We want to build an inline machine that picks odd-shaped leaded parts (capacitors, relays, coils, connectors) and pushes them into circuit boards. The buyers are contract electronics firms that still do this by hand between the chip placers and the solder machine. They run mixed, short batches, and leads needn't be bent over under the board. Count on 100 machines a year. It has to manage 1,200 parts an hour with at least five different radial tapes loaded (IEC 60286-2, 12.7 mm pitch), and tapes must be swapped without tools. Leave room at the back for stick or tray units later. Bodies go up to 25 mm square, 25 mm tall and 50 g. It must push with 29 N and hit the holes within 0.1 mm.

Boards run from 60 x 60 to 350 x 300 mm, 0.8 to 2 mm thick, up to 2 kg, with parts hanging up to 15 mm below. The line follows IPC-SMEMA-9851: boards pass at 900 mm, conveying and gripping them may use only the outer 5 mm of two edges, and the machine talks to its neighbours through the 14-pole sockets. It gets 1.6 m of line and 1.8 m of depth with covers shut; boxes of tape may stand in the aisle. The floors are upper storeys, so keep it under 1,500 kg. Supply is 400 V three-phase, 2,200 W at most, and shop air at 6 bar. Nobody should be able to reach moving parts while it runs, and an emergency stop mustn't drop the parts it is holding.

We have our own machining, sheet metal, welding, painting and assembly. Around us are foundries for most metals, forges, extruders, moulders, printing bureaus, heat treaters, platers, grinders, spring makers, board assemblers and the usual automation suppliers.

**Design reasoning**

**What the brief comes down to**

1,200 parts an hour is 3 s a part. The insertion load is 29 N at one tool, or 116 N if four tools push together. The board is the weak link: a 1.6 mm board, 350 mm long and held only at edges 300 mm apart, would sag about 6 mm under 29 N (FL³/48EI, E = 22 GPa). It needs support from below, with 15 mm left free for parts.

**The board stands still and the tools travel**

One choice is a fixed head over a board on an XY table. A 350 x 300 board then sweeps 700 x 600 mm, and every start and stop shakes parts whose leads aren't bent over. So the board is clamped and a gantry carries the tools.

A single tool would make the trip to the feeders and back for every part instead of every fourth, and lose more time at each change between a suction nozzle and a gripper. Four spindles at 40 mm pitch carry four different tools. A 25 mm body turned to its 35 mm diagonal still clears its neighbour.

Feeders stand in front, with a second bank of six places at the rear. The pick lines lie at y = -495 and +275, so Y travels 800 mm, from -510 to +290. X travels 600 mm: the front part camera stands at x = 238, and the first spindle, 60 mm left of centre, needs 298 of the 300 mm to reach it.

**Thrust and speed**

Each gantry screw is 20 mm in diameter with a 25 mm lead, on a 750 W servo. At 3,000 rpm it gives 1,250 mm/s; a 10 mm lead would need 7,500 rpm. Rated thrust is 2π x 2.39 x 0.9 / 0.025 = 541 N.

Y has two screws. One at the side would push an estimated 55 kg from 535 mm off centre, which at 5 m/s² is a yaw of 147 N m. One in the middle would cross the work. The moving mass, plus about 30 kg for turning screws and rotors, needs 85 x 5 = 425 N; the pair gives 1,080 N.

At that acceleration four picks take an estimated 2.9 s, four insertions 3.2 s, the trips out and back 1.2 s and measuring 0.5 s: about 2.0 s a part.

**Iron below, aluminium above**

The bed is 1,150 x 1,360 x 155 mm without its legs and pads. Solid iron of that size would weigh 1.7 t, over the limit by itself, so it is an open-bottomed sand casting with a 20 mm deck and outer walls that taper from 17 mm under the deck to 10 mm at the lower edge. A welded bed would need stress relief before the same milling, and would damp less. At 100 beds and 200 bridges a year, patterns suit the work. They ask for 1.5° of draft and 4 mm of stock on the pads, which are milled in one set-up.

The two iron bridges leave a way through for the conveyor and carry the Y rails. The beam moves, so it is cast in A356, at well under half the weight of iron. Its front channel holds the X screw between the two X rails.

**Pushing a lead home**

Each spindle has a 30 W servo and an 8 mm ball screw of 10 mm lead, rated at 54 N. A tension spring pulls up with about 13.6 N at full stroke, and the slide with its part weighs 4.7 N. An insertion therefore needs 29 + 13.6 - 4.7 = 38 N.

A brake would hold a tool down in a board when power fails. The spring lifts it clear, and a urethane strip catches the slide.

The rotation motors stay on the deck and turn the spindles through ball splines, so they add nothing to the slides. Vacuum holds the parts. The plain nozzle lifts 2.6 N at 80 kPa, against 1.0 N for 50 g lifted at 10 m/s². Chucks grip bodies 2 to 10 mm thick; the part's top bears on the chuck's body, so the insertion force doesn't rely on grip.

**Holding the board**

Two flat belts carry the board. The front rail is fixed and the rear one moves for widths from 50 to 360 mm. The rails stand out of the covers, so the width drive is kept weak: it stalls at 132 N, and its 12 mm lead lets it be pushed back by hand.

At the work place a table rises about 47 mm, lifting eight magnetic pins under the board and a bar under each edge, which pinches the board against a clamp plate. The steel table weighs 13 kg; its drive gives about 367 N. The 3 mm lead locks itself, so insertion can't push the table down.

**Cutting leads at the feeder**

Cutting under the board would need a moving tool where the pins stand. Instead each feeder cuts the leads as the part is gripped, leaving 3.5 mm on formed leads and 5.5 mm on straight ones. Two steel-cored 0.6 mm leads take about 170 N. A 25 mm air cylinder gives 225 N at 0.5 MPa after its spring and seals; a 20 mm one would give about 141 N and fail. Blade and anvils are hardened O1, ground last.

Six feeders at 83 mm pitch slide in on dowels, snap under ball plungers and dock their own plugs. Their cases are folded sheet and their tracks milled. The tape chutes, 600 a year, are printed in PA12, which needs no mould for their curved shape.

**Covers, stops and moving leads**

The covers hang on a welded frame of 40 mm tube, bolted to the bed apart from the gantry's bridges. Panels are 1.5 mm steel, cut and folded. Two hoods open by 60° on gas springs.

The hood switches, the switches of the rear bay and the waste hatch, the feeder plugs and two stop buttons feed a safety controller. At two channels each, these seven circuits take 14 inputs, and the set-up key and its button take four more. A controller with 16 would fall short, so this one has 32, with room for the tunnels' switches. It cuts drive power and vents the air. The vacuum pump and control supply stay on, so held parts stay up.

Two energy chains of 55 mm radius serve beam and head. That is just under 8 diameters for the thickest electric lead (7 mm), so high-flex cable is needed.

**Building and servicing it**

The bed gets its feet, bridges, Y rails and screws, then the support table, conveyor stands and cameras. The beam follows, then the head, built and leak-tested on a bench. The cover frame is lowered over them, the conveyor rails pass in from the side, and the feeder banks and feeders go in. The wired electrics tray slides in from the front, and the waste hatch's switch is screwed down on its edge, before the panels close it. Hatches reach the waste bin, regulator and breakers.

**Check against the brief**

The model doesn't yet have the changes called for below before release: it still lacks the larger tape way and the chuck for 25 mm bodies, the tunnels with their switches and the belt ends to suit, and hood locks if they prove to be needed.

- Volume, 100 a year: met; no process here needs more.
- Rate: 2.0 s a part estimated against 3 s, without board changes; to be tested.
- Tapes: met, six against the five asked for, swapped without tools. Drawing out a feeder stops the machine.
- Room at the back: met, six places.
- Bodies: missed for the largest ones in tape. The way in under a feeder's front is 18 mm high, so thicker bodies must come from stick or tray units at the rear. How large bodies ride round the feeder's two tape bars is to be tested. Anything over 10 mm thick needs a flat top for a nozzle, since no chuck opens further. With 5.5 mm leads, a 25 mm part travels about 10 mm above the level of the feeder lids. Before release the tape's way through the feeder must be opened up for 25 mm bodies, but kept too narrow for a hand to reach the cutter, and a chuck that takes them worked out within the 40 mm pitch.
- Push: met, 38 N needed of 54 N.
- Accuracy, 0.1 mm: to be tested. The mark camera corrects for the board; the errors left by screws, cameras and cut leads have to be added up first.
- Boards: met at the work place, 50 to 360 mm wide (60 to 300 asked), up to 410 mm long in one clamping (350 asked), 0.5 to 2.5 mm thick (0.8 to 2 asked), 2 kg. The crossing to a neighbour isn't shown for 60 mm boards: they can bridge less than 30 mm between the belts' flat tops, and 21 mm of that lies between the end of this flat top and the guard's edge. The belt ends have to be worked out together with the tunnels.
- Room below: met, 20 mm against 15 mm.
- Line height and signals: met, 900 mm with 20 mm of adjustment either way, and two 14-pole sockets.
- 5 mm edges: met. The clamp bars are 0.8 mm thick and ride on screw shoulders 1 mm long, which end 5 mm from the guide. Bars of 1 mm would reach 5.1 mm, which counts when a board lies hard against the guide.
- Width: met, 1,454 mm of 1,600 mm over the conveyor guards.
- Depth: met, 1,630 mm of 1,800 mm over the monitors.
- Mass, 1,500 kg: not shown yet. The estimate is 1,300 to 1,400 kg, too close for a guess, so all parts and wiring have to be added up before release; to be weighed.
- Supply: 400 V and regulated shop air, met. The 2,200 W is to be tested, since the three gantry servos alone are rated at 2,250 W and the limit relies on their duty, which must first be summed with the other loads.
- Reach into moving parts: missed when the machine stands alone. The 472 x 214 mm board openings admit an arm until neighbouring conveyors cover them. The rail ends outside the covers can be touched too, and only their weak drives protect a hand there. Before release each opening must get a tunnel round the rail ends, with a safety switch that keeps every drive off while the tunnel's outer end is open. How that switch tells a neighbour's conveyor, whose shape isn't known, from an open end has to be worked out. The front waste hatch has a switch, since an arm might reach from there up through the hopper, so emptying the bin stops the machine. The hoods have switches but no locks, and from 1,250 mm/s the gantry takes 0.25 s to stop even at 5 m/s². Whether a hand can get there sooner has to be worked out before release; if it can, the hoods need locks.
- Parts held through a stop: provided for in the wiring; to be tested.

One more trade-off: the fourth spindle stops 13.5 mm short of the leftmost front feeder, so the other three must serve it. With the same feeders at the rear, only the first two spindles reach the leftmost place.

design.py (build123d, millimetres) builds the pieces and their assembly, and ends with product, the parts list, where each made piece names the folder of its shop programs. Its other words: bodies: what moves as one, the first standing still; joins: how the copies of a body hold; joints: a tree, each at 0 in the pose drawn; stops: copies that meet at the end of a range; loops: pins that close a linkage; couples: gears, screws, belts and cables; followers: pushed along until they touch; springs: their two ends; cables: drawn only; order: each copy with the way it comes from, and how far; show: about six seconds of the product at work; carries: the load of its use; yearly: how many are made in a year; spec: the ratings, loads, sizes and flows of such a product; drives: what moves each axis; tools: tool points with their payload. Part 1 of 7:

FILE: design.py
"""Inline odd-form component inserter: a twin-screw XY gantry with a four-spindle head over a board conveyor."""

import functools
import itertools
import math
from collections import defaultdict
from contextlib import contextmanager
from dataclasses import dataclass, replace

from build123d import *


RIGHT, BACK, UP = Vector(1, 0, 0), Vector(0, 1, 0), Vector(0, 0, 1)
LEFT, FRONT, DOWN = -RIGHT, -BACK, -UP
HERE, ABOUT = Location(), Rot(0, 0, 180)
SIDES = (-1, 1)
CUT = Mode.SUBTRACT

# Metric screws: pitch, clearance hole, cap head diameter, key
METRIC = {2.5: (0.45, 2.9, 4.5, 2), 3: (0.5, 3.4, 5.5, 2.5), 4: (0.7, 4.5, 7, 3), 5: (0.8, 5.5, 8.5, 4), 6: (1, 6.6, 10, 5),
          8: (1.25, 9, 13, 6), 10: (1.5, 11, 16, 8), 12: (1.75, 13.5, 18, 10), 20: (2.5, 22, 30, 17)}
BUTTON_HEADS = {3: (5.7, 1.65, 2), 4: (7.6, 2.2, 2.5), 5: (9.5, 2.75, 3), 6: (10.5, 3.3, 4)}  # diameter, height, key
CLINCH_HOLE = 5.4  # M4 self-clinching nut
LUG_THICK, LUG_REACH = 0.8, 14  # ring terminal of an earth lead
DRILL_POINT = 118
LEAD_IN = 0.5
SLIDE_GAP = 0.05  # between the fixed and the moving part of a bought unit
PRESS, BEARING_PRESS = 0.02, 0.01  # by which a bore is smaller than a dowel or a bearing; the journals under the bearings are k5
BOND = 0.03  # play of a seat that is bonded with retaining compound
DRAFT = 1.5
STOCK = 4  # machining allowance on castings

WHITE, IVORY, GRAPHITE, MACHINE_GREY = "#f3f3f1 paint", "#e6e4da paint", "#5f6164 paint", "#45474b paint"
BLACK_ANODISED, ANODISED = "#202124 anodised", "aluminium"
ALUMINIUM, SHEET_STEEL, STAINLESS = "aluminium 6061-T6", "steel DC01", "stainless steel 304"
STEEL, STRONG_STEEL, TOOL_STEEL = "mild steel S235", "structural steel S355", "tool steel O1"


@dataclass(frozen=True)
class Bolts:
    """A pattern of like screws: where they enter their threads, the way they point, and the thickness that they clamp."""

    d: float
    length: float
    grip: float
    way: Vector
    mouths: list
    head: str = "Cap"

    def at(self, *places):
        """The pattern as it lies at each of the places, which share one direction."""
        way = (places[0] * Pos(self.way)).position - places[0].position
        return replace(self, way=way, mouths=[(place * Pos(Vector(p))).position for place in places for p in self.mouths])

    def within(self, place):
        """The pattern as a piece at that place sees it."""
        return self.at(place.inverse())

    @property
    def seats(self):
        return [Vector(p) - self.way * self.grip for p in self.mouths]


def grid(xs, ys, zs):
    """Every point with one of the given x, y and z."""
    many = lambda v: v if isinstance(v, (tuple, list)) else (v,)
    return [(x, y, z) for x in many(xs) for y in many(ys) for z in many(zs)]


def pair(distance, middle=0):
    return (middle - distance / 2, middle + distance / 2)


def row(count, pitch, middle=0):
    return [middle + (k - (count - 1) / 2) * pitch for k in range(count)]


def facing(point, way, across=None):
    """A place whose z axis points along way."""
    across = across or (BACK if abs(way.X) > 0.9 else RIGHT)
    return Location(Plane(Vector(point), x_dir=across, z_dir=way))


# ---------------------------------------------------------------- body
HALF_W, HALF_D, HEIGHT = 625, 730, 1450
OVER_GUARDS, OVER_HANDLES = 1454, 1505
SKIRT, WAIST, SHOULDER = 105, 654, 1098  # lower edge of the panels, and the two seams that run round the body
BROW, SLOPE_Y = 1338, -468  # the roof falls from SLOPE_Y to BROW at the front
SLOPE = math.atan2(HEIGHT - BROW, HALF_D + SLOPE_Y)
BAY_LEFT, BAY_RIGHT, BAY_SILL = -361, 270, 550
DECK_Z = BAY_SILL - 10  # top of the bed
SHEET, SEAM = 1.5, 1  # cover sheet, and half the gap between two panels
BEND = 2 * SHEET
WRAP = 14  # front and rear panels turn the corners by this much
BAY_BACK = -592  # the bay's walls end here
PORT_Y, PORT_Z = (-392, 80), (762, 976)  # conveyor opening
GRIP_SIZE, GRIP_Y, GRIP_Z = (100, 140), (-222, 147), 445
GUARD_Y, GUARD_Z, GUARD_SHEET = (-420, -95), (780, 980), 3
GUARD_LUG = (28, 50)
WINDOW_Z, PANE = (1146, 1263), 4
HANDLE_SIZE, HANDLE_Z = (200, 30), 1137
BUTTON_X, STOP_Z, PANEL_HOLE = 314, 1126, 22.5  # IEC 60947-5-1 panel hole
BUTTON_Z = {"origin": 1055, "servo": 994, "halt": 890, "start": 829, "cycle": 765, "online": 707}
KEY_AT, ISOLATOR_AT, COLUMN_EARTH_Z = (434, 830), (548, 714), 797
COLUMN_SCREW_Z = (819, 851)
DATA_PORT_X, DATA_PORT_Z, WRIST_JACK_Z = pair(55, 497), 405, 358
SERVICE_X, SERVICE_Z = (-250, 168), (118, 492)
HATCH_X, HATCH_Z, HATCH_KNOB = (-208, 111), (135, 428), (89, 378)
COUPLER_X, COUPLER_Z = row(9, 34.5, -48), 464
MONITOR_SIZE, MONITOR_Z, MONITOR_GAP = (346, 33, 263), 1378, 52
MONITOR_X = {-1: 457, 1: 448}  # front, rear; both stand clear of the hoods' swing
VESA = 75  # VESA MIS-D 75, M4
TOWER_AT, POLE_D, POLE_H, LAMP_D, LAMP_H = (420, -335, HEIGHT), 24, 280, 72, 59
FAN_X, FAN_Z, FAN_SIZE, FAN_HOLES = pair(136), 270, 120, 105  # rear fans
GLAND_AT = (340, 1270)  # behind each monitor
MAINS_AT, AIR_AT, LINE_AT = (90, 365), (-100, 365), [(x, 365) for x in pair(70)]  # supply inlets and line sockets in the rear panel
REAR_HATCH_AT = {"air": Pos(-350, -SHEET) * ABOUT, "breaker": Pos(253, -SHEET) * ABOUT}  # before the regulator and the breakers
HATCH_STUD = (6, 11)  # neck and head of the stud that a hatch hangs on

# Cover frame of welded square tube
TUBE, TUBE_WALL, TUBE_CORNER = 40, 4, 6
FRAME_X, FRAME_Y, FRAME_TOP = HALF_W - SHEET, HALF_D - SHEET, HEIGHT - SHEET
POST_X, POST_Y = FRAME_X - TUBE / 2, FRAME_Y - TUBE / 2
INNER_X, INNER_Y = FRAME_X - TUBE, FRAME_Y - TUBE
FOOT_RAIL_Z, SILL_Z, TOP_RAIL_Z, MONITOR_RAIL_Z = 128, 528, 1079, 1298
FRAME_FOOT, LEDGE_Z, LUG_Z = FOOT_RAIL_Z - TUBE / 2, TOP_RAIL_Z + TUBE / 2, SILL_Z + TUBE / 2
STUB, UPRIGHT_Y = 200, 182
STUB_X = INNER_X - STUB / 2
ROWS = 20  # between the screw rows on either side of a seam
STUB_SCREWS, BAY_SCREWS, SIDE_SCREWS = pair(140, STUB_X), pair(520), row(4, 440)
CORNER_SCREWS = [side * x for side in SIDES for x in STUB_SCREWS]
UPRIGHT_SCREWS, ROOF_SCREWS = (1130, 1380), row(4, 380)
LUG_X, LUG_Y, LUG_SIZE = 400, 658, (40, 84, 10)
TRAY_SCREWS = pair(600)
GUARD_SCREW_Y, GUARD_SCREW_Z = (GUARD_Y[0] + 18, GUARD_Y[1] - 18), (748, 830, 940)  # the lowest holds the tray
GUARD_POST_OFFSET = GUARD_SCREW_Y[0] - PORT_Y[0] + TUBE / 2
TOWER_PLATE, TOWER_HOLE = (60, 8), 20.5

# A clear shield closes the bay round the feeders, and a ceiling closes it from there to the hood
SHIELD, SHIELD_GAP, BAY_LIP, CEILING_Z, SHIELD_SCREW_Z = 6, 3, 28, 1086, (680, 870, 1068)
BAY_WALLS = {-1: BAY_LEFT, 1: BAY_RIGHT}

# The rear bay, for stick, bowl and tray units, is closed by an interlocked cover that comes off by hand
REAR_BAY_Z, REAR_BAY_LAP = (BAY_SILL, 1060), 30

# Hoods; hinges and gas springs
HOOD_X = (-HALF_W, BAY_RIGHT - 2 * SEAM)
HOOD_MIDDLE = sum(HOOD_X) / 2
HINGE_SCREWS = row(4, 250, HOOD_MIDDLE)
HOOD_FOOT, HOOD_OPENS = LEDGE_Z + 3, 60
HINGE_Y, HINGE_Z, KNUCKLE, LEAF = UPRIGHT_Y + TUBE / 2 + 6, FRAME_TOP - 2, 7, 2
CHEEK_FOOT_Y = 550
PANE_Z, PANE_HOLE = (1124, 1286), 5.8  # the holes leave the pane room to grow
PANE_SCREW_X, PANE_SCREW_Z = pair(860, HOOD_MIDDLE), (1135, 1275)
STAY_X, STAY_FOOT_Y, STAY_HEAD_Y, STAY_EYE, STAY_OFFSET = -596, 600, 400, 45, 3.2
STAY_SHEET, HOOD_BEAM_Z, HOOD_RIB = 3, FRAME_TOP - TUBE / 2, (4, 18)
STAY_FOOT, STAY_HEAD = Vector(0, STAY_FOOT_Y, LEDGE_Z + STAY_EYE), Vector(0, STAY_HEAD_Y, FRAME_TOP - TUBE - STAY_EYE)
STAY_LENGTH = (STAY_HEAD - STAY_FOOT).length
HINGE_AT = Vector(0, HINGE_Y, HINGE_Z)
STAY_TRAVEL = math.ceil((HINGE_AT + (STAY_HEAD - HINGE_AT).rotate(Axis.X, HOOD_OPENS) - STAY_FOOT).length - STAY_LENGTH)
STAY_STROKE = 200  # what the hood doesn't use is left over when it is shut
HOOD_SWITCH_Y = 660

# Earth screws; the other panels are bonded through their own screws, on lands that the coat leaves bare
STRAP_X = -540
EARTH_SCREWS = {
    "bed": Bolts(4, 8, LUG_THICK, DOWN, [(240, 610, DECK_Z)], "Button"),
    "frame": Bolts(4, 8, LUG_THICK, DOWN, [(440, POST_Y, FOOT_RAIL_Z + TUBE / 2)], "Button"),
    "column": Bolts(4, 10, SHEET + LUG_THICK, BACK, [(KEY_AT[0], LUG_THICK - FRAME_Y, COLUMN_EARTH_Z)], "Cover"),
    "rear panel": Bolts(4, 10, SHEET + LUG_THICK, FRONT, [(MAINS_AT[0] + 35, FRAME_Y - LUG_THICK, MAINS_AT[1] + 45)], "Cover"),
    **{f"{side} {part}": Bolts(4, 8, LUG_THICK, UP, [(STRAP_X, end * y, FRAME_TOP - TUBE)], "Button")
       for side, end in (("front", -1), ("rear", 1)) for part, y in (("roof", UPRIGHT_Y), ("hood", STAY_HEAD_Y))},
}


def earth_lug_at(name):
    bolts = EARTH_SCREWS[name]
    mouth, way = Vector(bolts.mouths[0]), bolts.way
    return facing(mouth - way * LUG_THICK, way, DOWN) if bolts.head == "Cover" else facing(mouth, -way)


def cover_screws(way, mouths, layers=SHEET, length=8):
    return Bolts(4, length, layers, way, mouths, "Cover")


def end_screws(end, xs, zs, layers=SHEET, length=8):
    """Screws into the front (-1) or rear (1) face of the frame."""
    return cover_screws(BACK * -end, grid(xs, end * FRAME_Y, zs), layers, length)


LOW_SIDE_BOLTS = cover_screws(RIGHT, grid(-FRAME_X, SIDE_SCREWS, (FOOT_RAIL_Z, WAIST - ROWS / 2)))
MID_SIDE_BOLTS = cover_screws(RIGHT, grid(-FRAME_X, SIDE_SCREWS, (WAIST + ROWS / 2, TOP_RAIL_Z)))
GABLE_BOLTS = cover_screws(RIGHT, grid(-FRAME_X, pair(2 * UPRIGHT_Y), UPRIGHT_SCREWS))
GABLE_TAB_BOLTS = cover_screws(DOWN, grid(-POST_X, pair(920), LEDGE_Z))
HIGH_SIDE_BOLTS = cover_screws(LEFT, grid(FRAME_X, pair(2 * UPRIGHT_Y), UPRIGHT_SCREWS) + grid(FRAME_X, pair(2 * POST_Y), UPRIGHT_SCREWS[0]))
ROOF_BOLTS = cover_screws(DOWN, grid(ROOF_SCREWS, pair(2 * UPRIGHT_Y), FRAME_TOP))
LOW_LEFT_BOLTS = end_screws(-1, CORNER_SCREWS[:2], (FOOT_RAIL_Z, WAIST - ROWS / 2))
HIGH_LEFT_BOLTS = end_screws(-1, CORNER_SCREWS[:2], (WAIST + ROWS / 2, TOP_RAIL_Z + ROWS / 2))
LOW_RIGHT_BOLTS = end_screws(-1, STUB_SCREWS, (FOOT_RAIL_Z, WAIST - ROWS / 2))
COLUMN_BOLTS = end_screws(-1, STUB_SCREWS, WAIST + ROWS / 2)
COLUMN_POST_BOLTS = replace(end_screws(-1, POST_X + 5, COLUMN_SCREW_Z), head="Button")
BAY_BOLTS = end_screws(-1, BAY_SCREWS, (FOOT_RAIL_Z, SILL_Z))
REAR_SCREWS = (-STUB_SCREWS[1], *BAY_SCREWS, STUB_SCREWS[1])
LOW_REAR_BOLTS = cover_screws(FRONT, grid(REAR_SCREWS, FRAME_Y, FOOT_RAIL_Z) + grid(BAY_SCREWS, FRAME_Y, SILL_Z) + grid(CORNER_SCREWS, FRAME_Y, WAIST - ROWS / 2))
HIGH_REAR_BOLTS = cover_screws(FRONT, grid(CORNER_SCREWS, FRAME_Y, WAIST + ROWS / 2) + grid(REAR_SCREWS, FRAME_Y, TOP_RAIL_Z + ROWS / 2))
REAR_BAY_KNOBS = Bolts(4, 8, SHEET, FRONT, grid([x + side * REAR_BAY_LAP / 2 for side, x in BAY_WALLS.items()], HALF_D, (700, 1000)))
SHIELD_BOLTS = {side: Bolts(4, 10, SHIELD, BACK, grid(x - side * 16, BAY_BACK, SHIELD_SCREW_Z), "Button") for side, x in BAY_WALLS.items()}
CEILING_BOLTS = replace(SHIELD_BOLTS[1], mouths=grid(row(4, 180, (BAY_LEFT + BAY_RIGHT) / 2), BAY_BACK, SHIELD_SCREW_Z[-1]))
FLOOR_SCREWS = row(3, 600)
MONITOR_SHEET, MONITOR_PLATE, MONITOR_SHELF_Z = 3, VESA + 28, MONITOR_RAIL_Z + 26
MONITOR_SHELF_BOLTS = Bolts(4, 12, 2 * MONITOR_SHEET, DOWN, grid(pair(50), 22, MONITOR_SHELF_Z - MONITOR_SHEET - MONITOR_Z), "Button")
MONITOR_FOOT_BOLTS = {end: end_screws(end, STUB_SCREWS, pair(ROWS, MONITOR_RAIL_Z), SHEET + MONITOR_SHEET, 10) for end in SIDES}
VESA_BOLTS = Bolts(4, 10, MONITOR_SHEET, FRONT, grid(pair(VESA), 0, pair(VESA)), "Button")
MONITOR_AT = {end: Pos(MONITOR_X[end], end * (HALF_D + MONITOR_GAP), MONITOR_Z) * (ABOUT if end > 0 else HERE) for end in SIDES}
SERVICE_BOLTS = Bolts(4, 8, SHEET, BACK, grid(pair(378, sum(SERVICE_X) / 2), -HALF_D, (160, 256, 311, 428)), "Button")
HATCH_BOLTS = Bolts(4, 8, SHEET, BACK, [(-48, -HALF_D - SHEET, 206)], "Button")
HATCH_KNOB_BOLT = replace(HATCH_BOLTS, mouths=[(HATCH_KNOB[0], -HALF_D - SHEET, HATCH_KNOB[1])])
COUPLER_AT = Pos(COUPLER_X[4], -HALF_D, COUPLER_Z)
COUPLER_BOLTS = Bolts(4, 8, SHEET, BACK, grid(pair(316), 0, 0), "Cover")
GUARD_BOLTS = cover_screws(RIGHT, grid(-FRAME_X, GUARD_SCREW_Y[0], GUARD_SCREW_Z[1:]), GUARD_SHEET + SHEET, 10)
GUARD_TRAY_BOLTS = cover_screws(RIGHT, grid(-FRAME_X, GUARD_SCREW_Y, GUARD_SCREW_Z[0]), GUARD_SHEET + SHEET, 10)
FAN_BOLTS = Bolts(4, 12, SHEET, FRONT, grid(pair(FAN_HOLES), 0, pair(FAN_HOLES)), "Cover")
FAN_AT = [Pos(x, FRAME_Y, FAN_Z) for x in FAN_X]
LUG_BOLTS = Bolts(10, 30, LUG_SIZE[2], DOWN, grid(pair(2 * LUG_X), pair(2 * LUG_Y), LUG_Z))
HINGE_POST_BOLTS = Bolts(4, 8, LEAF, BACK, grid(HINGE_SCREWS, -UPRIGHT_Y - TUBE / 2, FRAME_TOP - TUBE / 2), "Button")
HINGE_HOOD_BOLTS = cover_screws(DOWN, grid(HINGE_SCREWS, -HINGE_Y - 22, FRAME_TOP), length=6)
PANE_END_BOLTS = Bolts(4, 16, 2 * SHEET + PANE, BACK, grid(PANE_SCREW_X, -HALF_D + 2 * SHEET + PANE, PANE_SCREW_Z), "Button")
PANE_MID_BOLTS = Bolts(4, 12, SHEET + PANE, BACK, [(HOOD_MIDDLE, -FRAME_Y + PANE, PANE_SCREW_Z[1])], "Button")
HANDLE_BOLTS = Bolts(5, 16, SHEET + PANE, FRONT, grid(pair(170, HOOD_MIDDLE), -HALF_D, PANE_SCREW_Z[0]), "Button")
HOOD_SWITCH_BOLTS = Bolts(4, 20, 15, DOWN, grid(0, pair(24), 0))
HOOD_SWITCH_AT = {end: Pos(-POST_X, end * HOOD_SWITCH_Y, LEDGE_Z) for end in SIDES}
BAY_SWITCH_AT = facing((200, POST_Y, TOP_RAIL_Z - TUBE / 2), DOWN, BACK)
STAY_BOLTS = Bolts(4, 8, STAY_SHEET, DOWN, grid(-15, pair(22), 0), "Button")
STAY_FOOT_AT = {end: Pos(STAY_X, end * STAY_FOOT_Y, LEDGE_Z) for end in SIDES}


# ---------------------------------------------------------------- bed and bridges
BED_SIZE, DECK, BED_SKIRT_Z, BED_WALL = (1150, 1360), 20, 385, 16
PAD_Z = 558
RIB_X, RIB_Y = 190, 230
FOOT_X, FOOT_Y, LEG_Z = 485, 635, 135
FOOT_D = 120
FOOT_STUD_Z, FOOT_ADJUST = 185, 20  # top of the stud, and its travel either way
BRIDGE_X, BRIDGE_Y, BRIDGE_WALL = (430, 575), 610, 18
SPAN_Y, SPAN_Z = (-410, 100), 985  # the conveyor passes through here
Y_BASE_Z, Y_SEAT_Z, RIDGE_X, RIDGE_FROM = 1050, 1100, 492, -480
BRIDGE_BOLTS = Bolts(12, 60, PAD_Z - DECK_Z + DECK, UP, grid(500, (-560, -450, 170, 550), PAD_Z))
BRIDGE_DOWELS, BRIDGE_DOWEL = grid(500, (-505, 400), PAD_Z), (10, 30)
CABLE_WAYS = {"front right": (340, -545), "middle": (0, 95), "rear right": (350, 560), "front left": (-330, -330)}
CABLE_WAY, WAY_LANES, ENTRY_PLATE = 90, row(5, 15), (104, 6)
ENTRY_BOLTS = Bolts(4, 12, ENTRY_PLATE[1], DOWN, grid(pair(92), pair(92), 0), "Button")
ENTRY_AT = [Pos(*at, DECK_Z) for at in CABLE_WAYS.values()]
TOOLING_HOLES = grid(pair(780), (-270, -100, 40, 290), DECK_Z)
DOWEL_PLAY = 0.02  # of the hole that slips over a dowel
DIAMOND_PLAY = 0.2  # of the one over a diamond pin, which takes up the pitch of a bridge's two holes

# Spent tape falls behind the feeders through a hopper and the deck into a bin behind the front hatch
HOPPER_W, HOPPER_DEPTH, HOPPER_H = (160, 456), 56, 250  # width at the foot and at the mouth
HOPPER_AT = [Pos(-34, -440, DECK_Z) * turn for turn in (HERE, ABOUT)]
HOPPER_BOLTS = Bolts(4, 10, SHEET, DOWN, grid(pair(100), -HOPPER_DEPTH / 2 - 16, 0), "Button")
WASTE_BIN, WASTE_BIN_AT = (234, 400, 140), (-63, -515, 228)


def mirrored(bolts):
    return replace(bolts, way=Vector(-bolts.way.X, bolts.way.Y, bolts.way.Z), mouths=[(-x, y, z) for x, y, z in bolts.mouths])


# ---------------------------------------------------------------- gantry
X_TRAVEL, Y_TRAVEL, SCREW_LEAD = 600, 800, 25
SPINDLE_Y, SPINDLE_Y_MIN = -255, -510
SERVO_TORQUE, SERVO_PEAK, SERVO_RPM, EFFICIENCY = 2.39, 7.16, 3000, 0.9


@dataclass(frozen=True)
class Guide:
    """A profile rail guide along its y axis, standing on z = 0."""

    rail: tuple  # width, height
    pitch: float
    rail_screw: tuple  # size, length, grip
    slider: tuple  # width, length, overall height, gap under it
    holes: tuple  # across, along, size, depth

    def rail_bolts(self, length):
        return Bolts(*self.rail_screw, DOWN, grid(0, row(int((length - 10) // self.pitch) + 1, self.pitch), 0))

    def slider_bolts(self, length, grip):
        return Bolts(self.holes[2], length, grip, DOWN, grid(pair(self.holes[0]), pair(self.holes[1]), self.slider[2]))


Y_GUIDE = Guide((23, 22), 60, (6, 25, 13), (48, 84, 40, 5.5), (35, 35, 6, 8))
X_GUIDE = Guide((15, 15), 60, (4, 20, 10), (34, 61, 28, 4.5), (26, 26, 4, 5))
Y_RAIL, X_RAIL, RAIL_SHOULDER = 1060, 820, 4
Y_RAIL_X, Y_SCREW_X, Y_BLOCK_SPAN = 465, 535, 130
Y_SHOULDER_X = {side: Y_RAIL_X - Y_GUIDE.rail[0] / 2 - room for side, room in ((-1, 0.5), (1, 0))}  # the right rail lies on its shoulder, the left is set parallel to it
X_RAIL_SPAN, X_BLOCK_SPAN = 118, 140

# Ball screw drive, along z from the motor housing's face; it stands on y = -AXIS_H and carries a plate at y = AXIS_H
AXIS_H, SCREW_D, JOURNAL = 45, 20, 15
HOUSING_W, HOUSING_L, HOUSING_BAY = 80, 90, (56, -24, -78, -28)  # coupling bay: width, from, to, floor
THRUST_BEARING = (15, 32, 9)
RETAINER, BUMPER = (56, 5), (21, 38, 20)
NUT_D, NUT_L, NUT_FLANGE = 36, 40, 10
NUT_FROM = RETAINER[1] + BUMPER[2] + NUT_FLANGE + NUT_L / 2
X_THREAD, Y_THREAD = (travel + NUT_FROM + NUT_L / 2 + BUMPER[2] for travel in (X_TRAVEL, Y_TRAVEL))
END_BLOCK_L = 36
RETAINER_GAP = 0.2  # the outer rings stand so far out of the housing, for the retainer to clamp them
HOUSING_BOLTS = Bolts(6, 30, AXIS_H + HOUSING_BAY[3], FRONT, grid(pair(36), -AXIS_H, (-36, -66)))
RETAINER_BOLTS = Bolts(4, 12, RETAINER[1] + RETAINER_GAP, DOWN, grid(pair(38), pair(38), -RETAINER_GAP))
SERVO_BOLTS = Bolts(5, 16, 8, UP, grid(pair(63.6), pair(63.6), -HOUSING_L))  # 80 mm servo flange, bolt circle 90
SERVO_SOCKETS = grid(0, 50, (-HOUSING_L - 75, -HOUSING_L - 100))  # power, encoder
NUT_BOLTS = Bolts(5, 20, NUT_FLANGE, UP, grid(pair(42), pair(24), -NUT_L / 2))
END_BLOCK_BOLTS = Bolts(6, 30, 17, FRONT, grid(pair(66), -AXIS_H, pair(20, END_BLOCK_L / 2)))
HOLDER_BOLTS = Bolts(6, 20, 8, FRONT, grid(pair(44), AXIS_H, pair(22)))

SADDLE_SIZE, SADDLE_Z = (BRIDGE_X[1] - BRIDGE_X[0], 220, 20), Y_SEAT_Z + Y_GUIDE.slider[2]
BEAM_L, BEAM_H, BEAM_CHANNEL, BEAM_WEB, BEAM_BACK = 2 * BRIDGE_X[1], 144, 92, 14, 88
X_SEAT = X_GUIDE.slider[2] - AXIS_H
BEAM_MIDDLE, SPINDLE_REACH = 41, 92  # saddle's middle behind the X screw; spindles ahead of the carriage's back
BEAM_FOOT = 70
BEAM_Y = SPINDLE_Y + SPINDLE_REACH + AXIS_H
BEAM_AT = Pos(0, BEAM_Y, SADDLE_Z + SADDLE_SIZE[2] + BEAM_FOOT)
SADDLE_Y = BEAM_Y + BEAM_MIDDLE
Y_RANGE = (SPINDLE_Y_MIN - SPINDLE_Y, SPINDLE_Y_MIN + Y_TRAVEL - SPINDLE_Y)
Y_RAIL_AT = {side: Pos(side * Y_RAIL_X, SADDLE_Y + sum(Y_RANGE) / 2, Y_SEAT_Z) for side in SIDES}
Y_DRIVE_AT = {side: facing((side * Y_SCREW_X, SADDLE_Y + Y_RANGE[0] - NUT_FROM, Y_BASE_Z + AXIS_H), BACK, LEFT) for side in SIDES}
X_DRIVE_IN_BEAM = facing((X_TRAVEL / 2 + NUT_FROM, 0, 0), LEFT, DOWN)
X_RAILS_IN_BEAM = [facing((0, X_SEAT, z), FRONT, UP) for z in pair(X_RAIL_SPAN)]
SADDLE_AT = {side: Pos(0, SADDLE_Y, SADDLE_Z) * (ABOUT if side < 0 else HERE) for side in SIDES}
SADDLE_BLOCK_BOLTS = Y_GUIDE.slider_bolts(20, 13).at(*(Pos(Y_RAIL_X, y, -Y_GUIDE.slider[2]) for y in pair(Y_BLOCK_SPAN)))
SADDLE_NUT_BOLTS = replace(HOLDER_BOLTS, length=25, grip=13).at(facing((Y_SCREW_X, 0, -AXIS_H), BACK, LEFT))
SADDLE_BEAM_BOLTS = Bolts(8, 30, 16, DOWN, grid((460, 530), pair(66), SADDLE_SIZE[2]))
BEAM_DOWEL_AT, BEAM_DOWEL = (490, 0, SADDLE_SIZE[2]), (8, 24)
CARRIAGE_SIZE = (200, 15, 156)
CARRIAGE_BLOCK_BOLTS = X_GUIDE.slider_bolts(14, 10).at(*(rail * Pos(0, x) for rail in X_RAILS_IN_BEAM for x in pair(X_BLOCK_SPAN)))
CARRIAGE_NUT_BOLTS = HOLDER_BOLTS.at(X_DRIVE_IN_BEAM * Pos(0, 0, X_TRAVEL / 2 + NUT_FROM))
HOME_BOLTS = Bolts(3, 16, 10, DOWN, grid(0, pair(16), 0))
Y_HOME_AT = Pos(Y_SCREW_X + 15, SADDLE_Y + Y_RANGE[0] + 10, Y_BASE_Z)
X_HOME_IN_BEAM = facing((X_TRAVEL / 2 + 10, AXIS_H, 15), FRONT, UP)

# Two energy chains carry the leads to the beam and to the head. Each is fixed in the middle of its travel, and bends the thickest electric lead at 7.8 diameters.
CHAIN_R, CHAIN_H, LANE, CHAIN_SPARE = 55, 16, 9, 30  # at the end of the travel so much of the chain still lies straight
CHAIN_END = (-18, 6)  # back and mouth of an end bracket
CHAIN_FLOOR = 1277
CHAIN_SHELF = CHAIN_FLOOR + 2 * CHAIN_R
Y_LANES, X_LANES = row(7, LANE, 530), row(4, LANE, 129)
Y_TROUGH_X, Y_TROUGH_Y, Y_TROUGH_SCREW_Z = (476, INNER_X), (-420, 560), 1310
X_TROUGH_X, X_TROUGH_Y = (-345, 434), (BEAM_BACK + 2, 168)
TROUGH_SHEET, X_TROUGH_SHEET = 3, 2
BEAM_STEP = (472, 40)  # the beam's right end passes under the Y trough
Y_TROUGH_BOLTS = Bolts(4, 8, TROUGH_SHEET, RIGHT, grid(INNER_X, pair(2 * UPRIGHT_Y), Y_TROUGH_SCREW_Z), "Button")
X_TROUGH_BOLTS = Bolts(4, 10, X_TROUGH_SHEET, DOWN, grid(row(3, 340, 50), BEAM_BACK - 14, BEAM_FOOT), "Button")
X_LOOP_BOLTS = Bolts(4, 12, 3, DOWN, grid(pair(30), -AXIS_H - CARRIAGE_SIZE[1] / 2, CARRIAGE_SIZE[2] / 2))
X_HOME_WAY = (250, AXIS_H, X_HOME_IN_BEAM.position.Z)
Y_LOOP_BOLTS = Bolts(5, 12, 3, DOWN, grid(450, pair(30, BEAM_MIDDLE), BEAM_FOOT))
Y_LOOP_X = (438, 470, 578)  # foot, upright and end of the shelf
Y_CHAIN_START = BEAM_Y + 68
Y_CLAMP_AT = {"frame": Pos(Y_LANES[3], Y_CHAIN_START + sum(Y_RANGE) / 2, CHAIN_FLOOR), "y": Pos(Y_LANES[3], Y_CHAIN_START, CHAIN_SHELF)}
X_CLAMP_AT = {body: Pos(0, BEAM_Y + sum(X_LANES) / 4, z) * Rot(0, 0, 90) for body, z in (("y", CHAIN_FLOOR), ("x", CHAIN_SHELF))}


def chain_sides(lanes):
    return pair(len(lanes) * LANE + CHAIN_H)


def clamp_bolts(lanes):
    return Bolts(4, 12, 8.5, DOWN, grid(chain_sides(lanes), CHAIN_END[0] / 2, 0))


# ---------------------------------------------------------------- head, about the raised tool tips and the carriage's back
TIP_Z, Z_STROKE, LIFT_STROKE, Z_LEAD, LIFT_LEAD = 990, 90, 30, 10, 2
HEAD_AT = Pos(0, BEAM_Y - AXIS_H, TIP_Z)
SPINDLE_X, LIFT_X = row(4, 40), 100
MINI_GUIDE = Guide((9, 6.5), 20, (3, 10, 3), (20, 40, 10, 2), (15, 16, 3, 3.5))
PLATE_W, PLATE_Y, PLATE_Z, LEDGE = 240, (-27, -CARRIAGE_SIZE[1]), (30, 290), 4
SLIDE_Y, Z_SCREW_Y, SPRING_AT = PLATE_Y[0] - MINI_GUIDE.slider[2], -56, (14, -77.5)
ARM_W, ARM_Z, ARM_TIP, LIFT_TIP, SLIDE_BACK, SLIDE_TOP = 34, (116, 144), -106, -68, 7, 178
SLIDER_Z = 164
RAIL_TOP = SLIDER_Z + MINI_GUIDE.slider[1] / 2
Z_BUFFER = (2 * LIFT_X + 20, 10, 5)  # it catches the slides that their springs throw up when the power drops
STRIP_Y, STRIP_Z = (PLATE_Y[0] - Z_BUFFER[1], PLATE_Y[0]), RAIL_TOP + Z_BUFFER[2]
Z_RAIL, LIFT_RAIL = (stroke + MINI_GUIDE.slider[1] for stroke in (Z_STROKE, LIFT_STROKE))
BAR_Z, BAR_Y, DECK_TOP, DECK_FRONT = (246, 262), -66, 298, -156
Z_BEARING, SPINDLE_BEARING, SPINDLE_SEAL = (5, 16, 5), (8, 16, 5), (8, 12, 3)
SPINDLE_Z, SPINDLE_BORE, AIR_PORT_Z = (42, 153), 4, sum(ARM_Z) / 2
HOLDER_D, HOLDER_Z, SHANK_D, LATCH_Z = 16, (28, 52), 6, 34
TOOL_STEM = SHANK_D - 0.03
LATCH_BALL, LATCH_SINK = 1.5, 0.3  # two balls bear on the upper edge of a tool's groove, and draw it up against the holder
KEY_PIN, KEY_PIN_AT, KEY_PIN_OUT = (2, 6), (5.2, 0, HOLDER_Z[0]), 1.5  # turns a chuck; it passes outside a nozzle's neck
NOZZLE_D, NOZZLE_BORE, NOZZLE_FLANGE, NOZZLE_FLANGE_Z = 8, 3.8, 16, (22, 24)  # the changer's shutter slides in between flange and holder
CUP_D, CUP_H, CUP_STUB = 12, 10, (5, 6)  # the stub's diameter and lower end
SLEEVE_D, SLEEVE_Z, SLEEVE_NECK, SPLINE_NUT = 20, (156, 262), (12, 275.5), (16, 25)  # the neck's diameter and upper end
MINI_SHAFT_D, SHAFT_FLAT, SOCKET_H = 5, 2, 6
MINI_SERVO, MINI_TORQUE, MINI_PEAK, MINI_RPM = (28, 62), 0.095, 0.286, 5000
LIFT_SERVO_L, LIFT_TORQUE, LIFT_PEAK, LIFT_RPM = 88, 0.159, 0.477, 3000
LASER_SIZE, LASER_WINDOW, LASER_Z = (236, 118), (218, 80), (-8, 22)
MANIFOLD_W, MANIFOLD_Y, MANIFOLD_Z, GALLERY_Z = 152, (-134, -112), (258, PLATE_Z[1]), 280
FITTING_L, VALVE_Z, AMPLIFIER_Y, AMPLIFIER_H = 11, (246, 286), (-39, -17), 62
COVER_Y, COVER_Z = -160, (60, 385)
CHUCK_X, CHUCK_W, CHUCK_Z, CHUCK_BORE, CHUCK_AXIS, CHUCK_STROKE, JAW_GAP, NARROW_GAP, JAW_W = (-12, 10), 18, (6, 26), 14, 14.5, 4, 10, 6, 10
PISTON_X, PISTON_POCKET, PISTON_GROOVE = (-5, 15), (7, 8), (9, 3, 9)  # its ends with the jaw open; diameter, depth; diameter, from, to
SPRING_D, SPRING_WIRE, SPRING_FREE, SPRING_POST = 14, 1, 76, 5  # 5.5 N raised and 13.6 N lowered, for a slide of 4.7 N with its part; 975 MPa in the hooks
SPRING_LENGTH = PLATE_Z[1] - ARM_Z[1] - 2 * SPRING_POST
CHUCK_PIN_AT = (PISTON_X[0] + PISTON_GROOVE[1] + 1, -CHUCK_W / 2, CHUCK_AXIS - 5.7)
CHUCK_SEAL, CHUCK_SEAL_Z = (10, 2), 11  # bore and width of the lip seal, and its place on the piston
CHUCK_SPRING = (6.5, 0.5, 22, 13)  # outside, wire, free and fitted length: 3.3 N open, 4.8 N shut
CHUCK_FLOOR = PISTON_X[0] + PISTON_POCKET[1] - CHUCK_SPRING[3]
HEAD_BOARD, BOARD_THICK, SPACER_H = (170, 44), 1.6, 8
HEAD_BOARD_AT = Pos(0, -132, DECK_TOP + SPACER_H)
HEAD_SOCKETS = {"supply": (-60, 14), "amplifier": (-36, 14), "camera": (-62, -14), "height": (-46, -14), "laser": (62, 14),
                **{f"valve {k}": (x, -14) for k, x in enumerate(row(4, 16, 40), 1)}}


def on_plate(x, z):
    return facing((x, PLATE_Y[0], z), FRONT)


HEAD_BOLTS = Bolts(5, 25, PLATE_Y[1] - PLATE_Y[0], BACK, grid(pair(164), PLATE_Y[1], (214, 272)))
HEAD_DOWELS, HEAD_DOWEL = grid(pair(80), PLATE_Y[1], 214), (6, 24)
DECK_DOWELS, DECK_DOWEL = grid(pair(132), sum(PLATE_Y) / 2, PLATE_Z[1]), (4, 16)
Z_RAILS = [(on_plate(x, RAIL_TOP - length / 2), length) for xs, length in ((SPINDLE_X, Z_RAIL), (pair(2 * LIFT_X), LIFT_RAIL)) for x in xs]
SLIDE_BOLTS = MINI_GUIDE.slider_bolts(10, SLIDE_BACK).at(on_plate(0, SLIDER_Z))
STRIP_BOLTS = Bolts(3, 16, Z_BUFFER[1], BACK, grid(row(3, 80), PLATE_Y[0], STRIP_Z + 5))
BAR_BOLTS = Bolts(4, 50, PLATE_Y[0] - BAR_Y, BACK, grid(row(3, 80), PLATE_Y[0], sum(BAR_Z) / 2))
DECK_BOLTS = Bolts(4, 16, 3.5, DOWN, grid(row(4, 66), sum(PLATE_Y) / 2, PLATE_Z[1]))
SMALL_NUT_BOLTS = Bolts(3, 10, 4, DOWN, grid(pair(25), Z_SCREW_Y, ARM_Z[1]))
MINI_SERVO_BOLTS = Bolts(3, 12, DECK_TOP - PLATE_Z[1], UP, [(-11.5, -11.5, 0), (11.5, 11.5, 0)])
Z_MOTOR_AT = [Pos(x, Z_SCREW_Y, DECK_TOP) for x in (*SPINDLE_X, LIFT_X)]
TURN_MOTOR_AT = [Pos(x, -SPINDLE_REACH, DECK_TOP) * Rot(0, 0, 90) for x in SPINDLE_X]
LASER_BOLTS = Bolts(3, 35, 26, UP, grid(pair(16), SLIDE_Y - SLIDE_BACK / 2, LASER_Z[1]))
MANIFOLD_BOLTS = Bolts(4, 40, MANIFOLD_Z[1] - MANIFOLD_Z[0], UP, grid(pair(80), MANIFOLD_Y[1] - 4.5, PLATE_Z[1]))
GALLERY_Y = MANIFOLD_Y[0] + 8
VALVE_BOLTS = Bolts(2.5, 25, 20, BACK, grid(pair(14), MANIFOLD_Y[0], 268))
SPACER_POINTS = grid(row(3, HEAD_BOARD[0] / 2 - 5), pair(HEAD_BOARD[1] - 10), 0)
AMPLIFIER_BOLTS = Bolts(4, 12, 4, DOWN, grid(pair(220), -31, DECK_TOP))

# Mark camera and height sensor stand in line with the spindles, so that both reach every pick point; they look through the laser's frame
SENSOR_X, SENSOR_SHEET, SENSOR_PLATE_Z = -113.5, 4, (45, 120)
MARK_CAMERA_W, MARK_CAMERA_Z, LENS_D = 29, (72, 122), 26
MARK_CAMERA_AT = (SENSOR_X + MARK_CAMERA_W / 2, -78)
HEIGHT_SENSOR, HEIGHT_SENSOR_Y, HEIGHT_SENSOR_Z = (20, 26), -107, (50, 100)
SENSOR_PLATE_BOLTS = Bolts(4, 12, SENSOR_SHEET, RIGHT, grid(SENSOR_X, -23, (60, 100)), "Button")
MARK_CAMERA_BOLTS = Bolts(3, 8, SENSOR_SHEET, RIGHT, grid(SENSOR_X, pair(20, MARK_CAMERA_AT[1]), pair(30, sum(MARK_CAMERA_Z) / 2)), "Button")
HEIGHT_SENSOR_BOLTS = replace(MARK_CAMERA_BOLTS, mouths=grid(SENSOR_X, HEIGHT_SENSOR_Y, pair(34, sum(HEIGHT_SENSOR_Z) / 2)))
HEAD_COVER_BOLTS = [Bolts(3, 8, SHEET, RIGHT * -side, grid(side * PLATE_W / 2, sum(PLATE_Y) / 2 - 1, (150, 232)), "Button") for side in SIDES]
JAW_BOLTS = Bolts(3, 6, 3, LEFT, [(PISTON_X[1], 0, CHUCK_AXIS)], "Button")


def board_screws(points):
    return Bolts(3, 6, BOARD_THICK, DOWN, points, "Button")


def spacer_studs(points, place, length=SPACER_H):
    return Bolts(3, 6, 0, DOWN, points).at(place * Pos(0, 0, -length))


# ---------------------------------------------------------------- conveyor
PASS_Z, DATUM_Y = 900, -340  # IPC-SMEMA-9851 transport height; edge of the fixed rail
BOARD_WIDTH, WIDTH_RANGE, BOARD_LENGTH = 190, (49, 362), 330  # for boards 50 to 360 wide, with their play
CONVEYOR_L, RAIL_W, RAIL_FACE, RAIL_Z = 1440, 30, -5, (-39.7, 0.3)  # the bar's two faces lie behind the board's edge
RAIL_MIDDLE = (RAIL_FACE - RAIL_W) / 2
EDGE_GUIDE, GUIDE_FLARE = 3, (12, 3)  # its thickness; IPC-SMEMA-9851 lead-in of 3 at less than 30 degrees
CAP, CAP_L, CAP_Y, CAP_Z, CAP_FLARE = 3, 530, (-RAIL_W, 5), RAIL_Z[1] + EDGE_GUIDE, (20, 4)
BELT_Y, BELT, BELT_TAKE_UP = (-4.5, 3.5), 1, 6  # the motor slides so far either way
BELT_LEDGE, SHIM = (8, 10), 1  # with belt, idlers and clamp bar it keeps within the 5 of IPC-SMEMA-9851 from the board's edge
PULLEY_Y, PULLEY_SCREW_Z, BELT_BRACKET_Y = RAIL_FACE + 0.25, 12.3, RAIL_FACE - 5
BELT_FLANGE = (0.7, 0.8)  # height, thickness
IDLER_D, PULLEY_D, IDLER_BEARING = 20, 30, (5, 11, 5)
END_IDLER_X, BELT_MOTOR, SNUB_SPAN = 706, (370, -82), 64
END_IDLER_Z, SNUB_Z = -BELT - IDLER_D / 2, -2 * BELT - 1.5 * IDLER_D
IDLERS = [(-END_IDLER_X, END_IDLER_Z), (END_IDLER_X, END_IDLER_Z), *((x, SNUB_Z) for x in pair(SNUB_SPAN, BELT_MOTOR[0])[::-1])]
RAIL_AT = {"front": Pos(0, DATUM_Y, PASS_Z), "rear": Pos(0, DATUM_Y + BOARD_WIDTH, PASS_Z) * ABOUT}
STAND_X, STAND_W, STAND_TOP, POST_BEHIND = 300, 40, 770, 34
SLIDER_TOP = STAND_TOP + X_GUIDE.slider[2]
WIDTH_RAIL_Y = tuple(DATUM_Y + width + POST_BEHIND + side * X_GUIDE.slider[1] / 2 for side, width in zip(SIDES, WIDTH_RANGE))
WIDTH_RAIL, STAND_Y, TOE = WIDTH_RAIL_Y[1] - WIDTH_RAIL_Y[0] - 1, (-400, WIDTH_RAIL_Y[1]), (28, 20)
WIDTH_RAIL_AT = Pos(0, sum(WIDTH_RAIL_Y) / 2, STAND_TOP)
WIDTH_SCREW, WIDTH_PLATE, WIDTH_END_Y = (45, 742), 10, (-320, -306)  # beside the right stand: offset, height
LEAD_SCREW_D = 12
LEAD_DRIVES = {  # lead, efficiency, running and holding torque, rpm
    "width": (12, 0.6, 0.3, 0.42, 200),  # the rail stands out of the covers: it stalls at 132 N, and can be pushed back by hand
    "table": (3, 0.35, 0.5, 0.83, 800),  # it locks itself
}
TABLE_AT, TABLE_SIZE, TABLE_Z = Pos(0, -160), (380, 364), (778, 790)
TABLE_LIFT, TABLE_OVERRUN = 48.5, 1.5  # with no board the bars meet the clamp plates; the posts' washers stop the table only so much later
PLATFORM_SIZE, PLATFORM_Z, GUIDE_POST_X, GUIDE_POST_D = (310, 200), (688, 703), 110, 20
BUSHING = (32, 80, 54, 8)  # outside, length, flange, its thickness
BUSHING_TOP = PLATFORM_Z[1] + BUSHING[3]
GUIDE_POST_FOOT = BUSHING_TOP - BUSHING[1] - TABLE_LIFT - TABLE_OVERRUN
PIN_H, PINS = PASS_Z + CAP_Z - TABLE_Z[1] - TABLE_LIFT, grid(row(4, 75, 22.5), (-115, -55), TABLE_Z[1])

# The table lifts a bar under each edge of the board, level with its pins, and pinches the edge against the clamp plate; boards are 0.5 to 2.5 thick
CLAMP_BAR_L, CLAMP_BAR_Y, CLAMP_BAR_Z, CLAMP_LEG_X = 408, (4.1, 4.9), (-38, -0.3), (170, 188)
CLAMP_STROKE, CLAMP_SLOT = round(CAP_Z - CLAMP_BAR_Z[1], 1), 4.5  # the bar meets the plate before its slots end
CLAMP_SPACER, SLOT_W = 9, 4.3
CLAMP_GUIDES = [facing((side * x, RAIL_FACE + CLAMP_SPACER, z), BACK) for side in SIDES for x, z in ((sum(CLAMP_LEG_X) / 2, -35.5), (140, -27))]
SENSOR_SPACER = 50
TABLE_HOME_AT = Pos(0, 70, PLATFORM_Z[1] + SENSOR_SPACER)
WIDTH_HOME_AT = facing((WIDTH_SCREW[0] + 2, STAND_Y[1], 780), FRONT, UP)
UNDER_BOARD = 20  # kept free for leads and for parts on the lower side
STOPPER_AT, STOPPER_STROKE, STOPPER_L, BOARD_SENSOR_X = (209, 20), 25, 55, (-540, 158, 540)
CHANGER_X, BIN_X, CHANGER_TOP, SHUTTER_STROKE = -170, 60, 30, 4
BIN_WALL, BIN_STUD, BIN_HOOK = 3, 5, 12  # the hooks reach this far below the studs
POCKET_X, POCKET_Y, POCKET_DEPTH = row(4, 24, 14), -60, 2.3
CAMERA_STAND = (80, 180, 8, 44)  # a length of rectangular tube: width, height, wall, length
CAMERA_SIZE, CAMERA_Z = 76, (PAD_Z + CAMERA_STAND[1], 890)
CAMERA_AT = [Pos(238, -428), Pos(200, 195)]

LEDGE_BOLTS = Bolts(3, 16, BELT_LEDGE[0], FRONT, grid([side * x for side in SIDES for x in row(3, 200, 440)], RAIL_FACE, -BELT - BELT_LEDGE[1] / 2), "Button")
EDGE_GUIDE_BOLTS = Bolts(4, 10, EDGE_GUIDE, DOWN, grid((*pair(720), *pair(1360)), RAIL_MIDDLE, RAIL_Z[1]), "Button")
CAP_BOLTS = Bolts(4, 16, EDGE_GUIDE + CAP, DOWN, grid(row(4, 140), RAIL_MIDDLE, RAIL_Z[1]), "Button")
IDLER_BOLTS = Bolts(5, 16, IDLER_BEARING[2] + 2 * SHIM, FRONT, [(x, RAIL_FACE, z) for x, z in IDLERS], "Button")
BELT_BRACKET_BOLTS = Bolts(5, 12, 3, UP, grid(pair(24, BELT_MOTOR[0]), -23, RAIL_Z[0]))
BELT_MOTOR_AT = facing((BELT_MOTOR[0], BELT_BRACKET_Y - 3, BELT_MOTOR[1]), FRONT)
BELT_MOTOR_BOLTS = Bolts(3, 6, 3, UP, grid(pair(31), pair(31), 0))  # NEMA 17
NIP_GUARD_BOLTS = Bolts(3, 6, 3, FRONT, grid(pair(64, BELT_MOTOR[0]), BELT_BRACKET_Y, BELT_MOTOR[1]))
POST_RAIL_BOLTS = Bolts(6, 25, 12, BACK, grid(pair(18), -RAIL_W, -22))
POST_FOOT_BOLTS = X_GUIDE.slider_bolts(14, 10).at(Pos(0, -POST_BEHIND, STAND_TOP - PASS_Z))
RISER_BOLTS = Bolts(4, 45, 10 + X_GUIDE.slider[2], DOWN, grid(pair(26), pair(26, DATUM_Y - POST_BEHIND), STAND_TOP))
STAND_BOLTS = Bolts(8, 35, TOE[1], DOWN, grid(0, (STAND_Y[0] - TOE[0] / 2 - 4, STAND_Y[1] + TOE[0] / 2 + 4), PAD_Z))
WIDTH_PLATE_BOLTS = Bolts(6, 25, WIDTH_PLATE, FRONT, grid(-6, STAND_Y[1], (728, 758)))
WIDTH_END_BOLTS = Bolts(5, 50, 38, LEFT, grid(STAND_W / 2, sum(WIDTH_END_Y) / 2, pair(34, WIDTH_SCREW[1])))
WIDTH_MOTOR_AT = facing((WIDTH_SCREW[0], STAND_Y[1] + WIDTH_PLATE, WIDTH_SCREW[1]), BACK)
STEPPER_BOLTS = Bolts(4, 14, 5, DOWN, grid(pair(47.1), pair(47.1), 0))  # NEMA 23
LEAD_NUT_FLANGE = 6
LEAD_NUT_BOLTS = Bolts(4, 16, 12, UP, grid(0, pair(28), 0))
NUT_ARM_X = -STAND_X - WIDTH_SCREW[0]
NUT_ARM_BOLTS = Bolts(5, 25, 12, BACK, grid(pair(18, NUT_ARM_X), -RAIL_W, -22))
WIDTH_NUT_AT = facing((NUT_ARM_X, -RAIL_W - NUT_ARM_BOLTS.grip, WIDTH_SCREW[1] - PASS_Z), FRONT)
PILLAR_BOLTS = Bolts(8, 160, PLATFORM_Z[1] - PAD_Z, DOWN, grid(pair(270), pair(160), PAD_Z))
TABLE_MOTOR_AT = facing((0, 0, PLATFORM_Z[0]), DOWN)
TABLE_NUT_AT = facing((0, 0, TABLE_Z[0]), DOWN)
BUSHING_BOLTS = Bolts(5, 20, BUSHING[3], DOWN, grid(0, pair(43), PLATFORM_Z[1]))
POST_TOP_BOLTS = Bolts(8, 25, TABLE_Z[1] - TABLE_Z[0], DOWN, [(0, 0, TABLE_Z[0])])
POST_END_BOLTS = Bolts(8, 16, 3, UP, [(0, 0, GUIDE_POST_FOOT)])
STOPPER_BRACKET_BOLTS = Bolts(4, 12, 4, UP, grid(pair(18, STOPPER_AT[0]), RAIL_MIDDLE, RAIL_Z[0]))
STOPPER_BOLTS = Bolts(3, 10, 4, DOWN, grid(pair(20, STOPPER_AT[0]), STOPPER_AT[1], RAIL_Z[0] - 4))
BOARD_SENSOR_BOLTS = Bolts(3, 16, 10, UP, grid(0, pair(12, RAIL_MIDDLE), RAIL_Z[0]))

CHANGER_BOLTS = Bolts(5, 30, 20, BACK, grid(pair(100), -RAIL_W, -24))
BIN_STUDS = Bolts(4, 8, 0, BACK, grid(pair(96), -RAIL_W, -14))
PIN_CYLINDER_BOLTS = Bolts(3, 16, 10, DOWN, grid(-11, pair(14), 0))
SHUTTER_CYLINDER_AT = Pos(-50, POCKET_Y, CHANGER_TOP)
SHUTTER_SCREWS = grid((2, 50), POCKET_Y - 15, CHANGER_TOP)
CAMERA_FOOT_BOLTS = Bolts(6, 20, CAMERA_STAND[2], DOWN, grid((-12, 20), 0, PAD_Z))
CAMERA_BOLTS = Bolts(5, 16, CAMERA_STAND[2], UP, grid((-12, 20), 0, CAMERA_Z[0]))


# ---------------------------------------------------------------- feeder banks and radial tape feeders
BANK_SIZE, BANK_TOP = (588, 250), 603
BANK_AT = [Pos(-62, -597, BANK_TOP), Pos(-62, 377, BANK_TOP) * ABOUT]
FEEDER_PITCH, FEEDER_SIZE, NOSE_Y, PICK_Y = 83, (79, 250, 337), 205, 227
ROW_IN_BANK, FEEDER_X = Pos(40, -BANK_SIZE[1] / 2), row(6, FEEDER_PITCH)
FEEDER_AT = [BANK_AT[0] * ROW_IN_BANK * Pos(x) for x in FEEDER_X]
FEEDER_INSIDE = FEEDER_SIZE[0] - 2 * SHEET
LID_W, LID_Y, LID = 62, (14, 200), 9
LID_OPENING, LID_SPIGOT, LID_MAGNETS, MAGNET = (50, (34, 180)), 4, grid(0, (24, 190), FEEDER_SIZE[2]), (12, 4)
FEEDER_BASE = (44, 200, 20)  # front, rear, thickness
KEYPAD_Z, KEY_Z, LAMP_BAR_Z, KEYPAD_LEAD = (38, 106), 55, (4, 34), (31, 0, 70)

# A feeder slides in from the front on two dowels in a groove; two pins at its nose latch in the locating bar, and its plug meets the terminal
FEEDER_DOWELS, FEEDER_DOWEL, GROOVE = grid(0, (60, 180), 0), (8, 20), (8.2, 7)
LATCH_PINS, LATCH_PIN, LATCH_BORES = grid(pair(54), FEEDER_BASE[1], FEEDER_BASE[2] / 2), (8, 14, 16), (8, 8.1)  # diameter, pressed and free length; the first locates
LATCH_NOSE, FEEDER_BALL, FEEDER_BALL_SINK, FEEDER_BALL_Y = LATCH_PIN[0] - 0.03, 3.5, 0.6, 8
ROW_L, LOCATING_BAR = 500, (20, 25)
TERMINAL_Y, TERMINAL_H = (FEEDER_BASE[1] + LOCATING_BAR[0], FEEDER_SIZE[1]), 48
PLUG_W, PLUG_L, PLUG_Z, PLUG_TONGUE = 28, 24, (31, 45), (22, 6, 8)

# IEC 60286-2 radial tape comes from its ammo pack or reel before the machine, through a rebate in the bank and round the lower bar into the case.
# It is threaded with the feeder drawn out and its lid off: over the upper bar and upright into the slot. The chute turns the spent tape down
TAPE_PITCH, TAPE_HOLE_Z, LEAD_CUT = 12.7, 9, 21.5  # heights above the tape's edge; formed leads keep 3.5 under their seating plane, straight ones 5.5
TAPE_REBATE = (40, 18)
TAPE_X, TAPE_SLOT, GUIDE_W = -24, 1.8, 13
CUT_Z = PASS_Z - BANK_TOP
TRACK_Y, TRACK_Z = (120, 247), (CUT_Z - LEAD_CUT - 10, CUT_Z - LEAD_CUT)
TAPE_BAR_D, TAPE_BARS = 20, [(0, 14, 12), (0, 35, TRACK_Z[1] - 1)]
FENDER_W, FENDER_THICK, FENDER_Z = 50, 8, (189, 232)
WHEEL_PINS, WHEEL_THICK, WHEEL_Z = 8, 2, TRACK_Z[1] + TAPE_HOLE_Z
WHEEL_Y, WHEEL_R = PICK_Y - 4.5 * TAPE_PITCH, WHEEL_PINS * TAPE_PITCH / (2 * math.pi)
INDEX_MOTOR_AT = facing((TAPE_X + TAPE_SLOT / 2 + WHEEL_R, WHEEL_Y, TRACK_Z[0]), DOWN)
ANVIL_L = 28
GUIDE_X = pair(TAPE_SLOT + GUIDE_W, TAPE_X)  # middles of the slot's two walls
GUIDE_END = PICK_Y - ANVIL_L / 2 - 1
ANVIL_AT = [Pos(x, PICK_Y, TRACK_Z[1]) for x in GUIDE_X]
CHUTE_R, CHUTE_WALL, CHUTE_SLANT, CHUTE_Y = 9, 2, 45, (256, 290)  # its middle and its end

# Lead cutter, about the slot's middle at the height of the cut; it cuts toward +x
CUTTER_AT = Pos(TAPE_X, PICK_Y, CUT_Z) * ABOUT
CUTTER_BORE, CUTTER_STROKE, CUTTER_BODY, CUTTER_AXIS, CUTTER_SHEET = 25, 5, (40, 27.5), 10.5, 4
BLADE_W, BLADE_Z, BLADE_LUG, BLADE_BEVEL = 14, (0.05, 2.5), (-25, -21), 30
BLADE_OVERRUN = 0.2  # past the shearing anvil's edge, at the end of the stroke
BLADE_EDGE = TAPE_SLOT / 2 + BLADE_OVERRUN - CUTTER_STROKE
CUTTER_FACE = facing((BLADE_LUG[0] - 5, 0, CUTTER_AXIS), RIGHT)
CUTTER_WALL = CUTTER_FACE.position.X - CUTTER_BODY[1]

BANK_BOLTS = Bolts(8, 50, 35, DOWN, grid(pair(550), (-60, 45), PAD_Z - BANK_TOP))
LOCATING_BAR_BOLTS = Bolts(6, 35, LOCATING_BAR[1], DOWN, grid(row(3, 2 * FEEDER_PITCH), FEEDER_BASE[1] + LOCATING_BAR[0] / 2, 0))
PLUG_BOLTS = Bolts(3, 10, 4, DOWN, grid(pair(PLUG_W + 9), FEEDER_BASE[1] - PLUG_L / 2, FEEDER_BASE[2]))
FENDER_BOLTS = Bolts(3, 8, SHEET, BACK, [*grid(pair(34), SHEET, FENDER_Z[1] - 8), (0, SHEET, FENDER_Z[0] + 8)], "Button")
SIDE_SCREW_AT = {"base": grid(0, (70, 170), FEEDER_BASE[2] / 2), "track": grid(0, (145, 195), sum(TRACK_Z) / 2), "bars": TAPE_BARS}
ANVIL_BOLTS = Bolts(3, 25, 17, DOWN, grid(0, pair(16), 0))
TAPE_PLATE_BOLTS = replace(ANVIL_BOLTS, mouths=grid(GUIDE_X[0], (128, 205), TRACK_Z[1]))
INDEX_MOTOR_BOLTS = Bolts(2.5, 14, TRACK_Z[1] - TRACK_Z[0], UP, grid(pair(23), pair(23), 0))  # NEMA 11
CHUTE_BOLTS = Bolts(3, 8, 3, FRONT, grid((2, 22), TRACK_Y[1], sum(TRACK_Z) / 2), "Button")
CUTTER_FOOT_BOLTS = Bolts(4, 14, TRACK_Z[1] - TRACK_Z[0], UP, grid(-36, pair(24), -LEAD_CUT))
CUTTER_WASHER = (4.3, 8, 0.5)  # ISO 7092; on it the cylinder's screws end flush with the bracket, clear of the feeder's cover
CUTTER_BODY_BOLTS = Bolts(4, 25, 20.5 + CUTTER_WASHER[2], DOWN, [(-14, -14, -CUTTER_BODY[1]), (14, 14, -CUTTER_BODY[1])])
BLADE_BOLTS = Bolts(6, 12, BLADE_LUG[1] - BLADE_LUG[0], LEFT, [(BLADE_LUG[0], 0, CUTTER_AXIS)], "Button")
SOCKET_BAR_BOLTS = Bolts(5, 30, 20, DOWN, grid(pair(4 * FEEDER_PITCH), sum(TERMINAL_Y) / 2, 0))

ON_BED = [BANK_BOLTS.at(place) for place in BANK_AT] + [STAND_BOLTS.at(Pos(-STAND_X), Pos(STAND_X)), PILLAR_BOLTS.at(TABLE_AT), CAMERA_FOOT_BOLTS.at(*CAMERA_AT)]


def side_bolts(side, *parts):
    """The screws through one side of a feeder into the named parts, or into all."""
    return Bolts(3, 8, SHEET, RIGHT * -side, [(side * FEEDER_INSIDE / 2, y, z) for part in parts or SIDE_SCREW_AT for _, y, z in SIDE_SCREW_AT[part]], "Button")


# ---------------------------------------------------------------- electrics and air on a tray under the bed
TRAY_W, TRAY_SHEET, TRAY_RIM = 850, 4, 36
TRAY_Z = FOOT_RAIL_Z + TUBE / 2 + TRAY_SHEET
TRAY_BOLTS = Bolts(4, 10, TRAY_SHEET, DOWN, grid(TRAY_SCREWS, pair(2 * POST_Y), TRAY_Z - TRAY_SHEET), "Button")
HATCH_SWITCH_AT = facing((WASTE_BIN_AT[0], -POST_Y - SHEET, TRAY_Z), UP, BACK)  # it senses the waste hatch through a window in the service plate
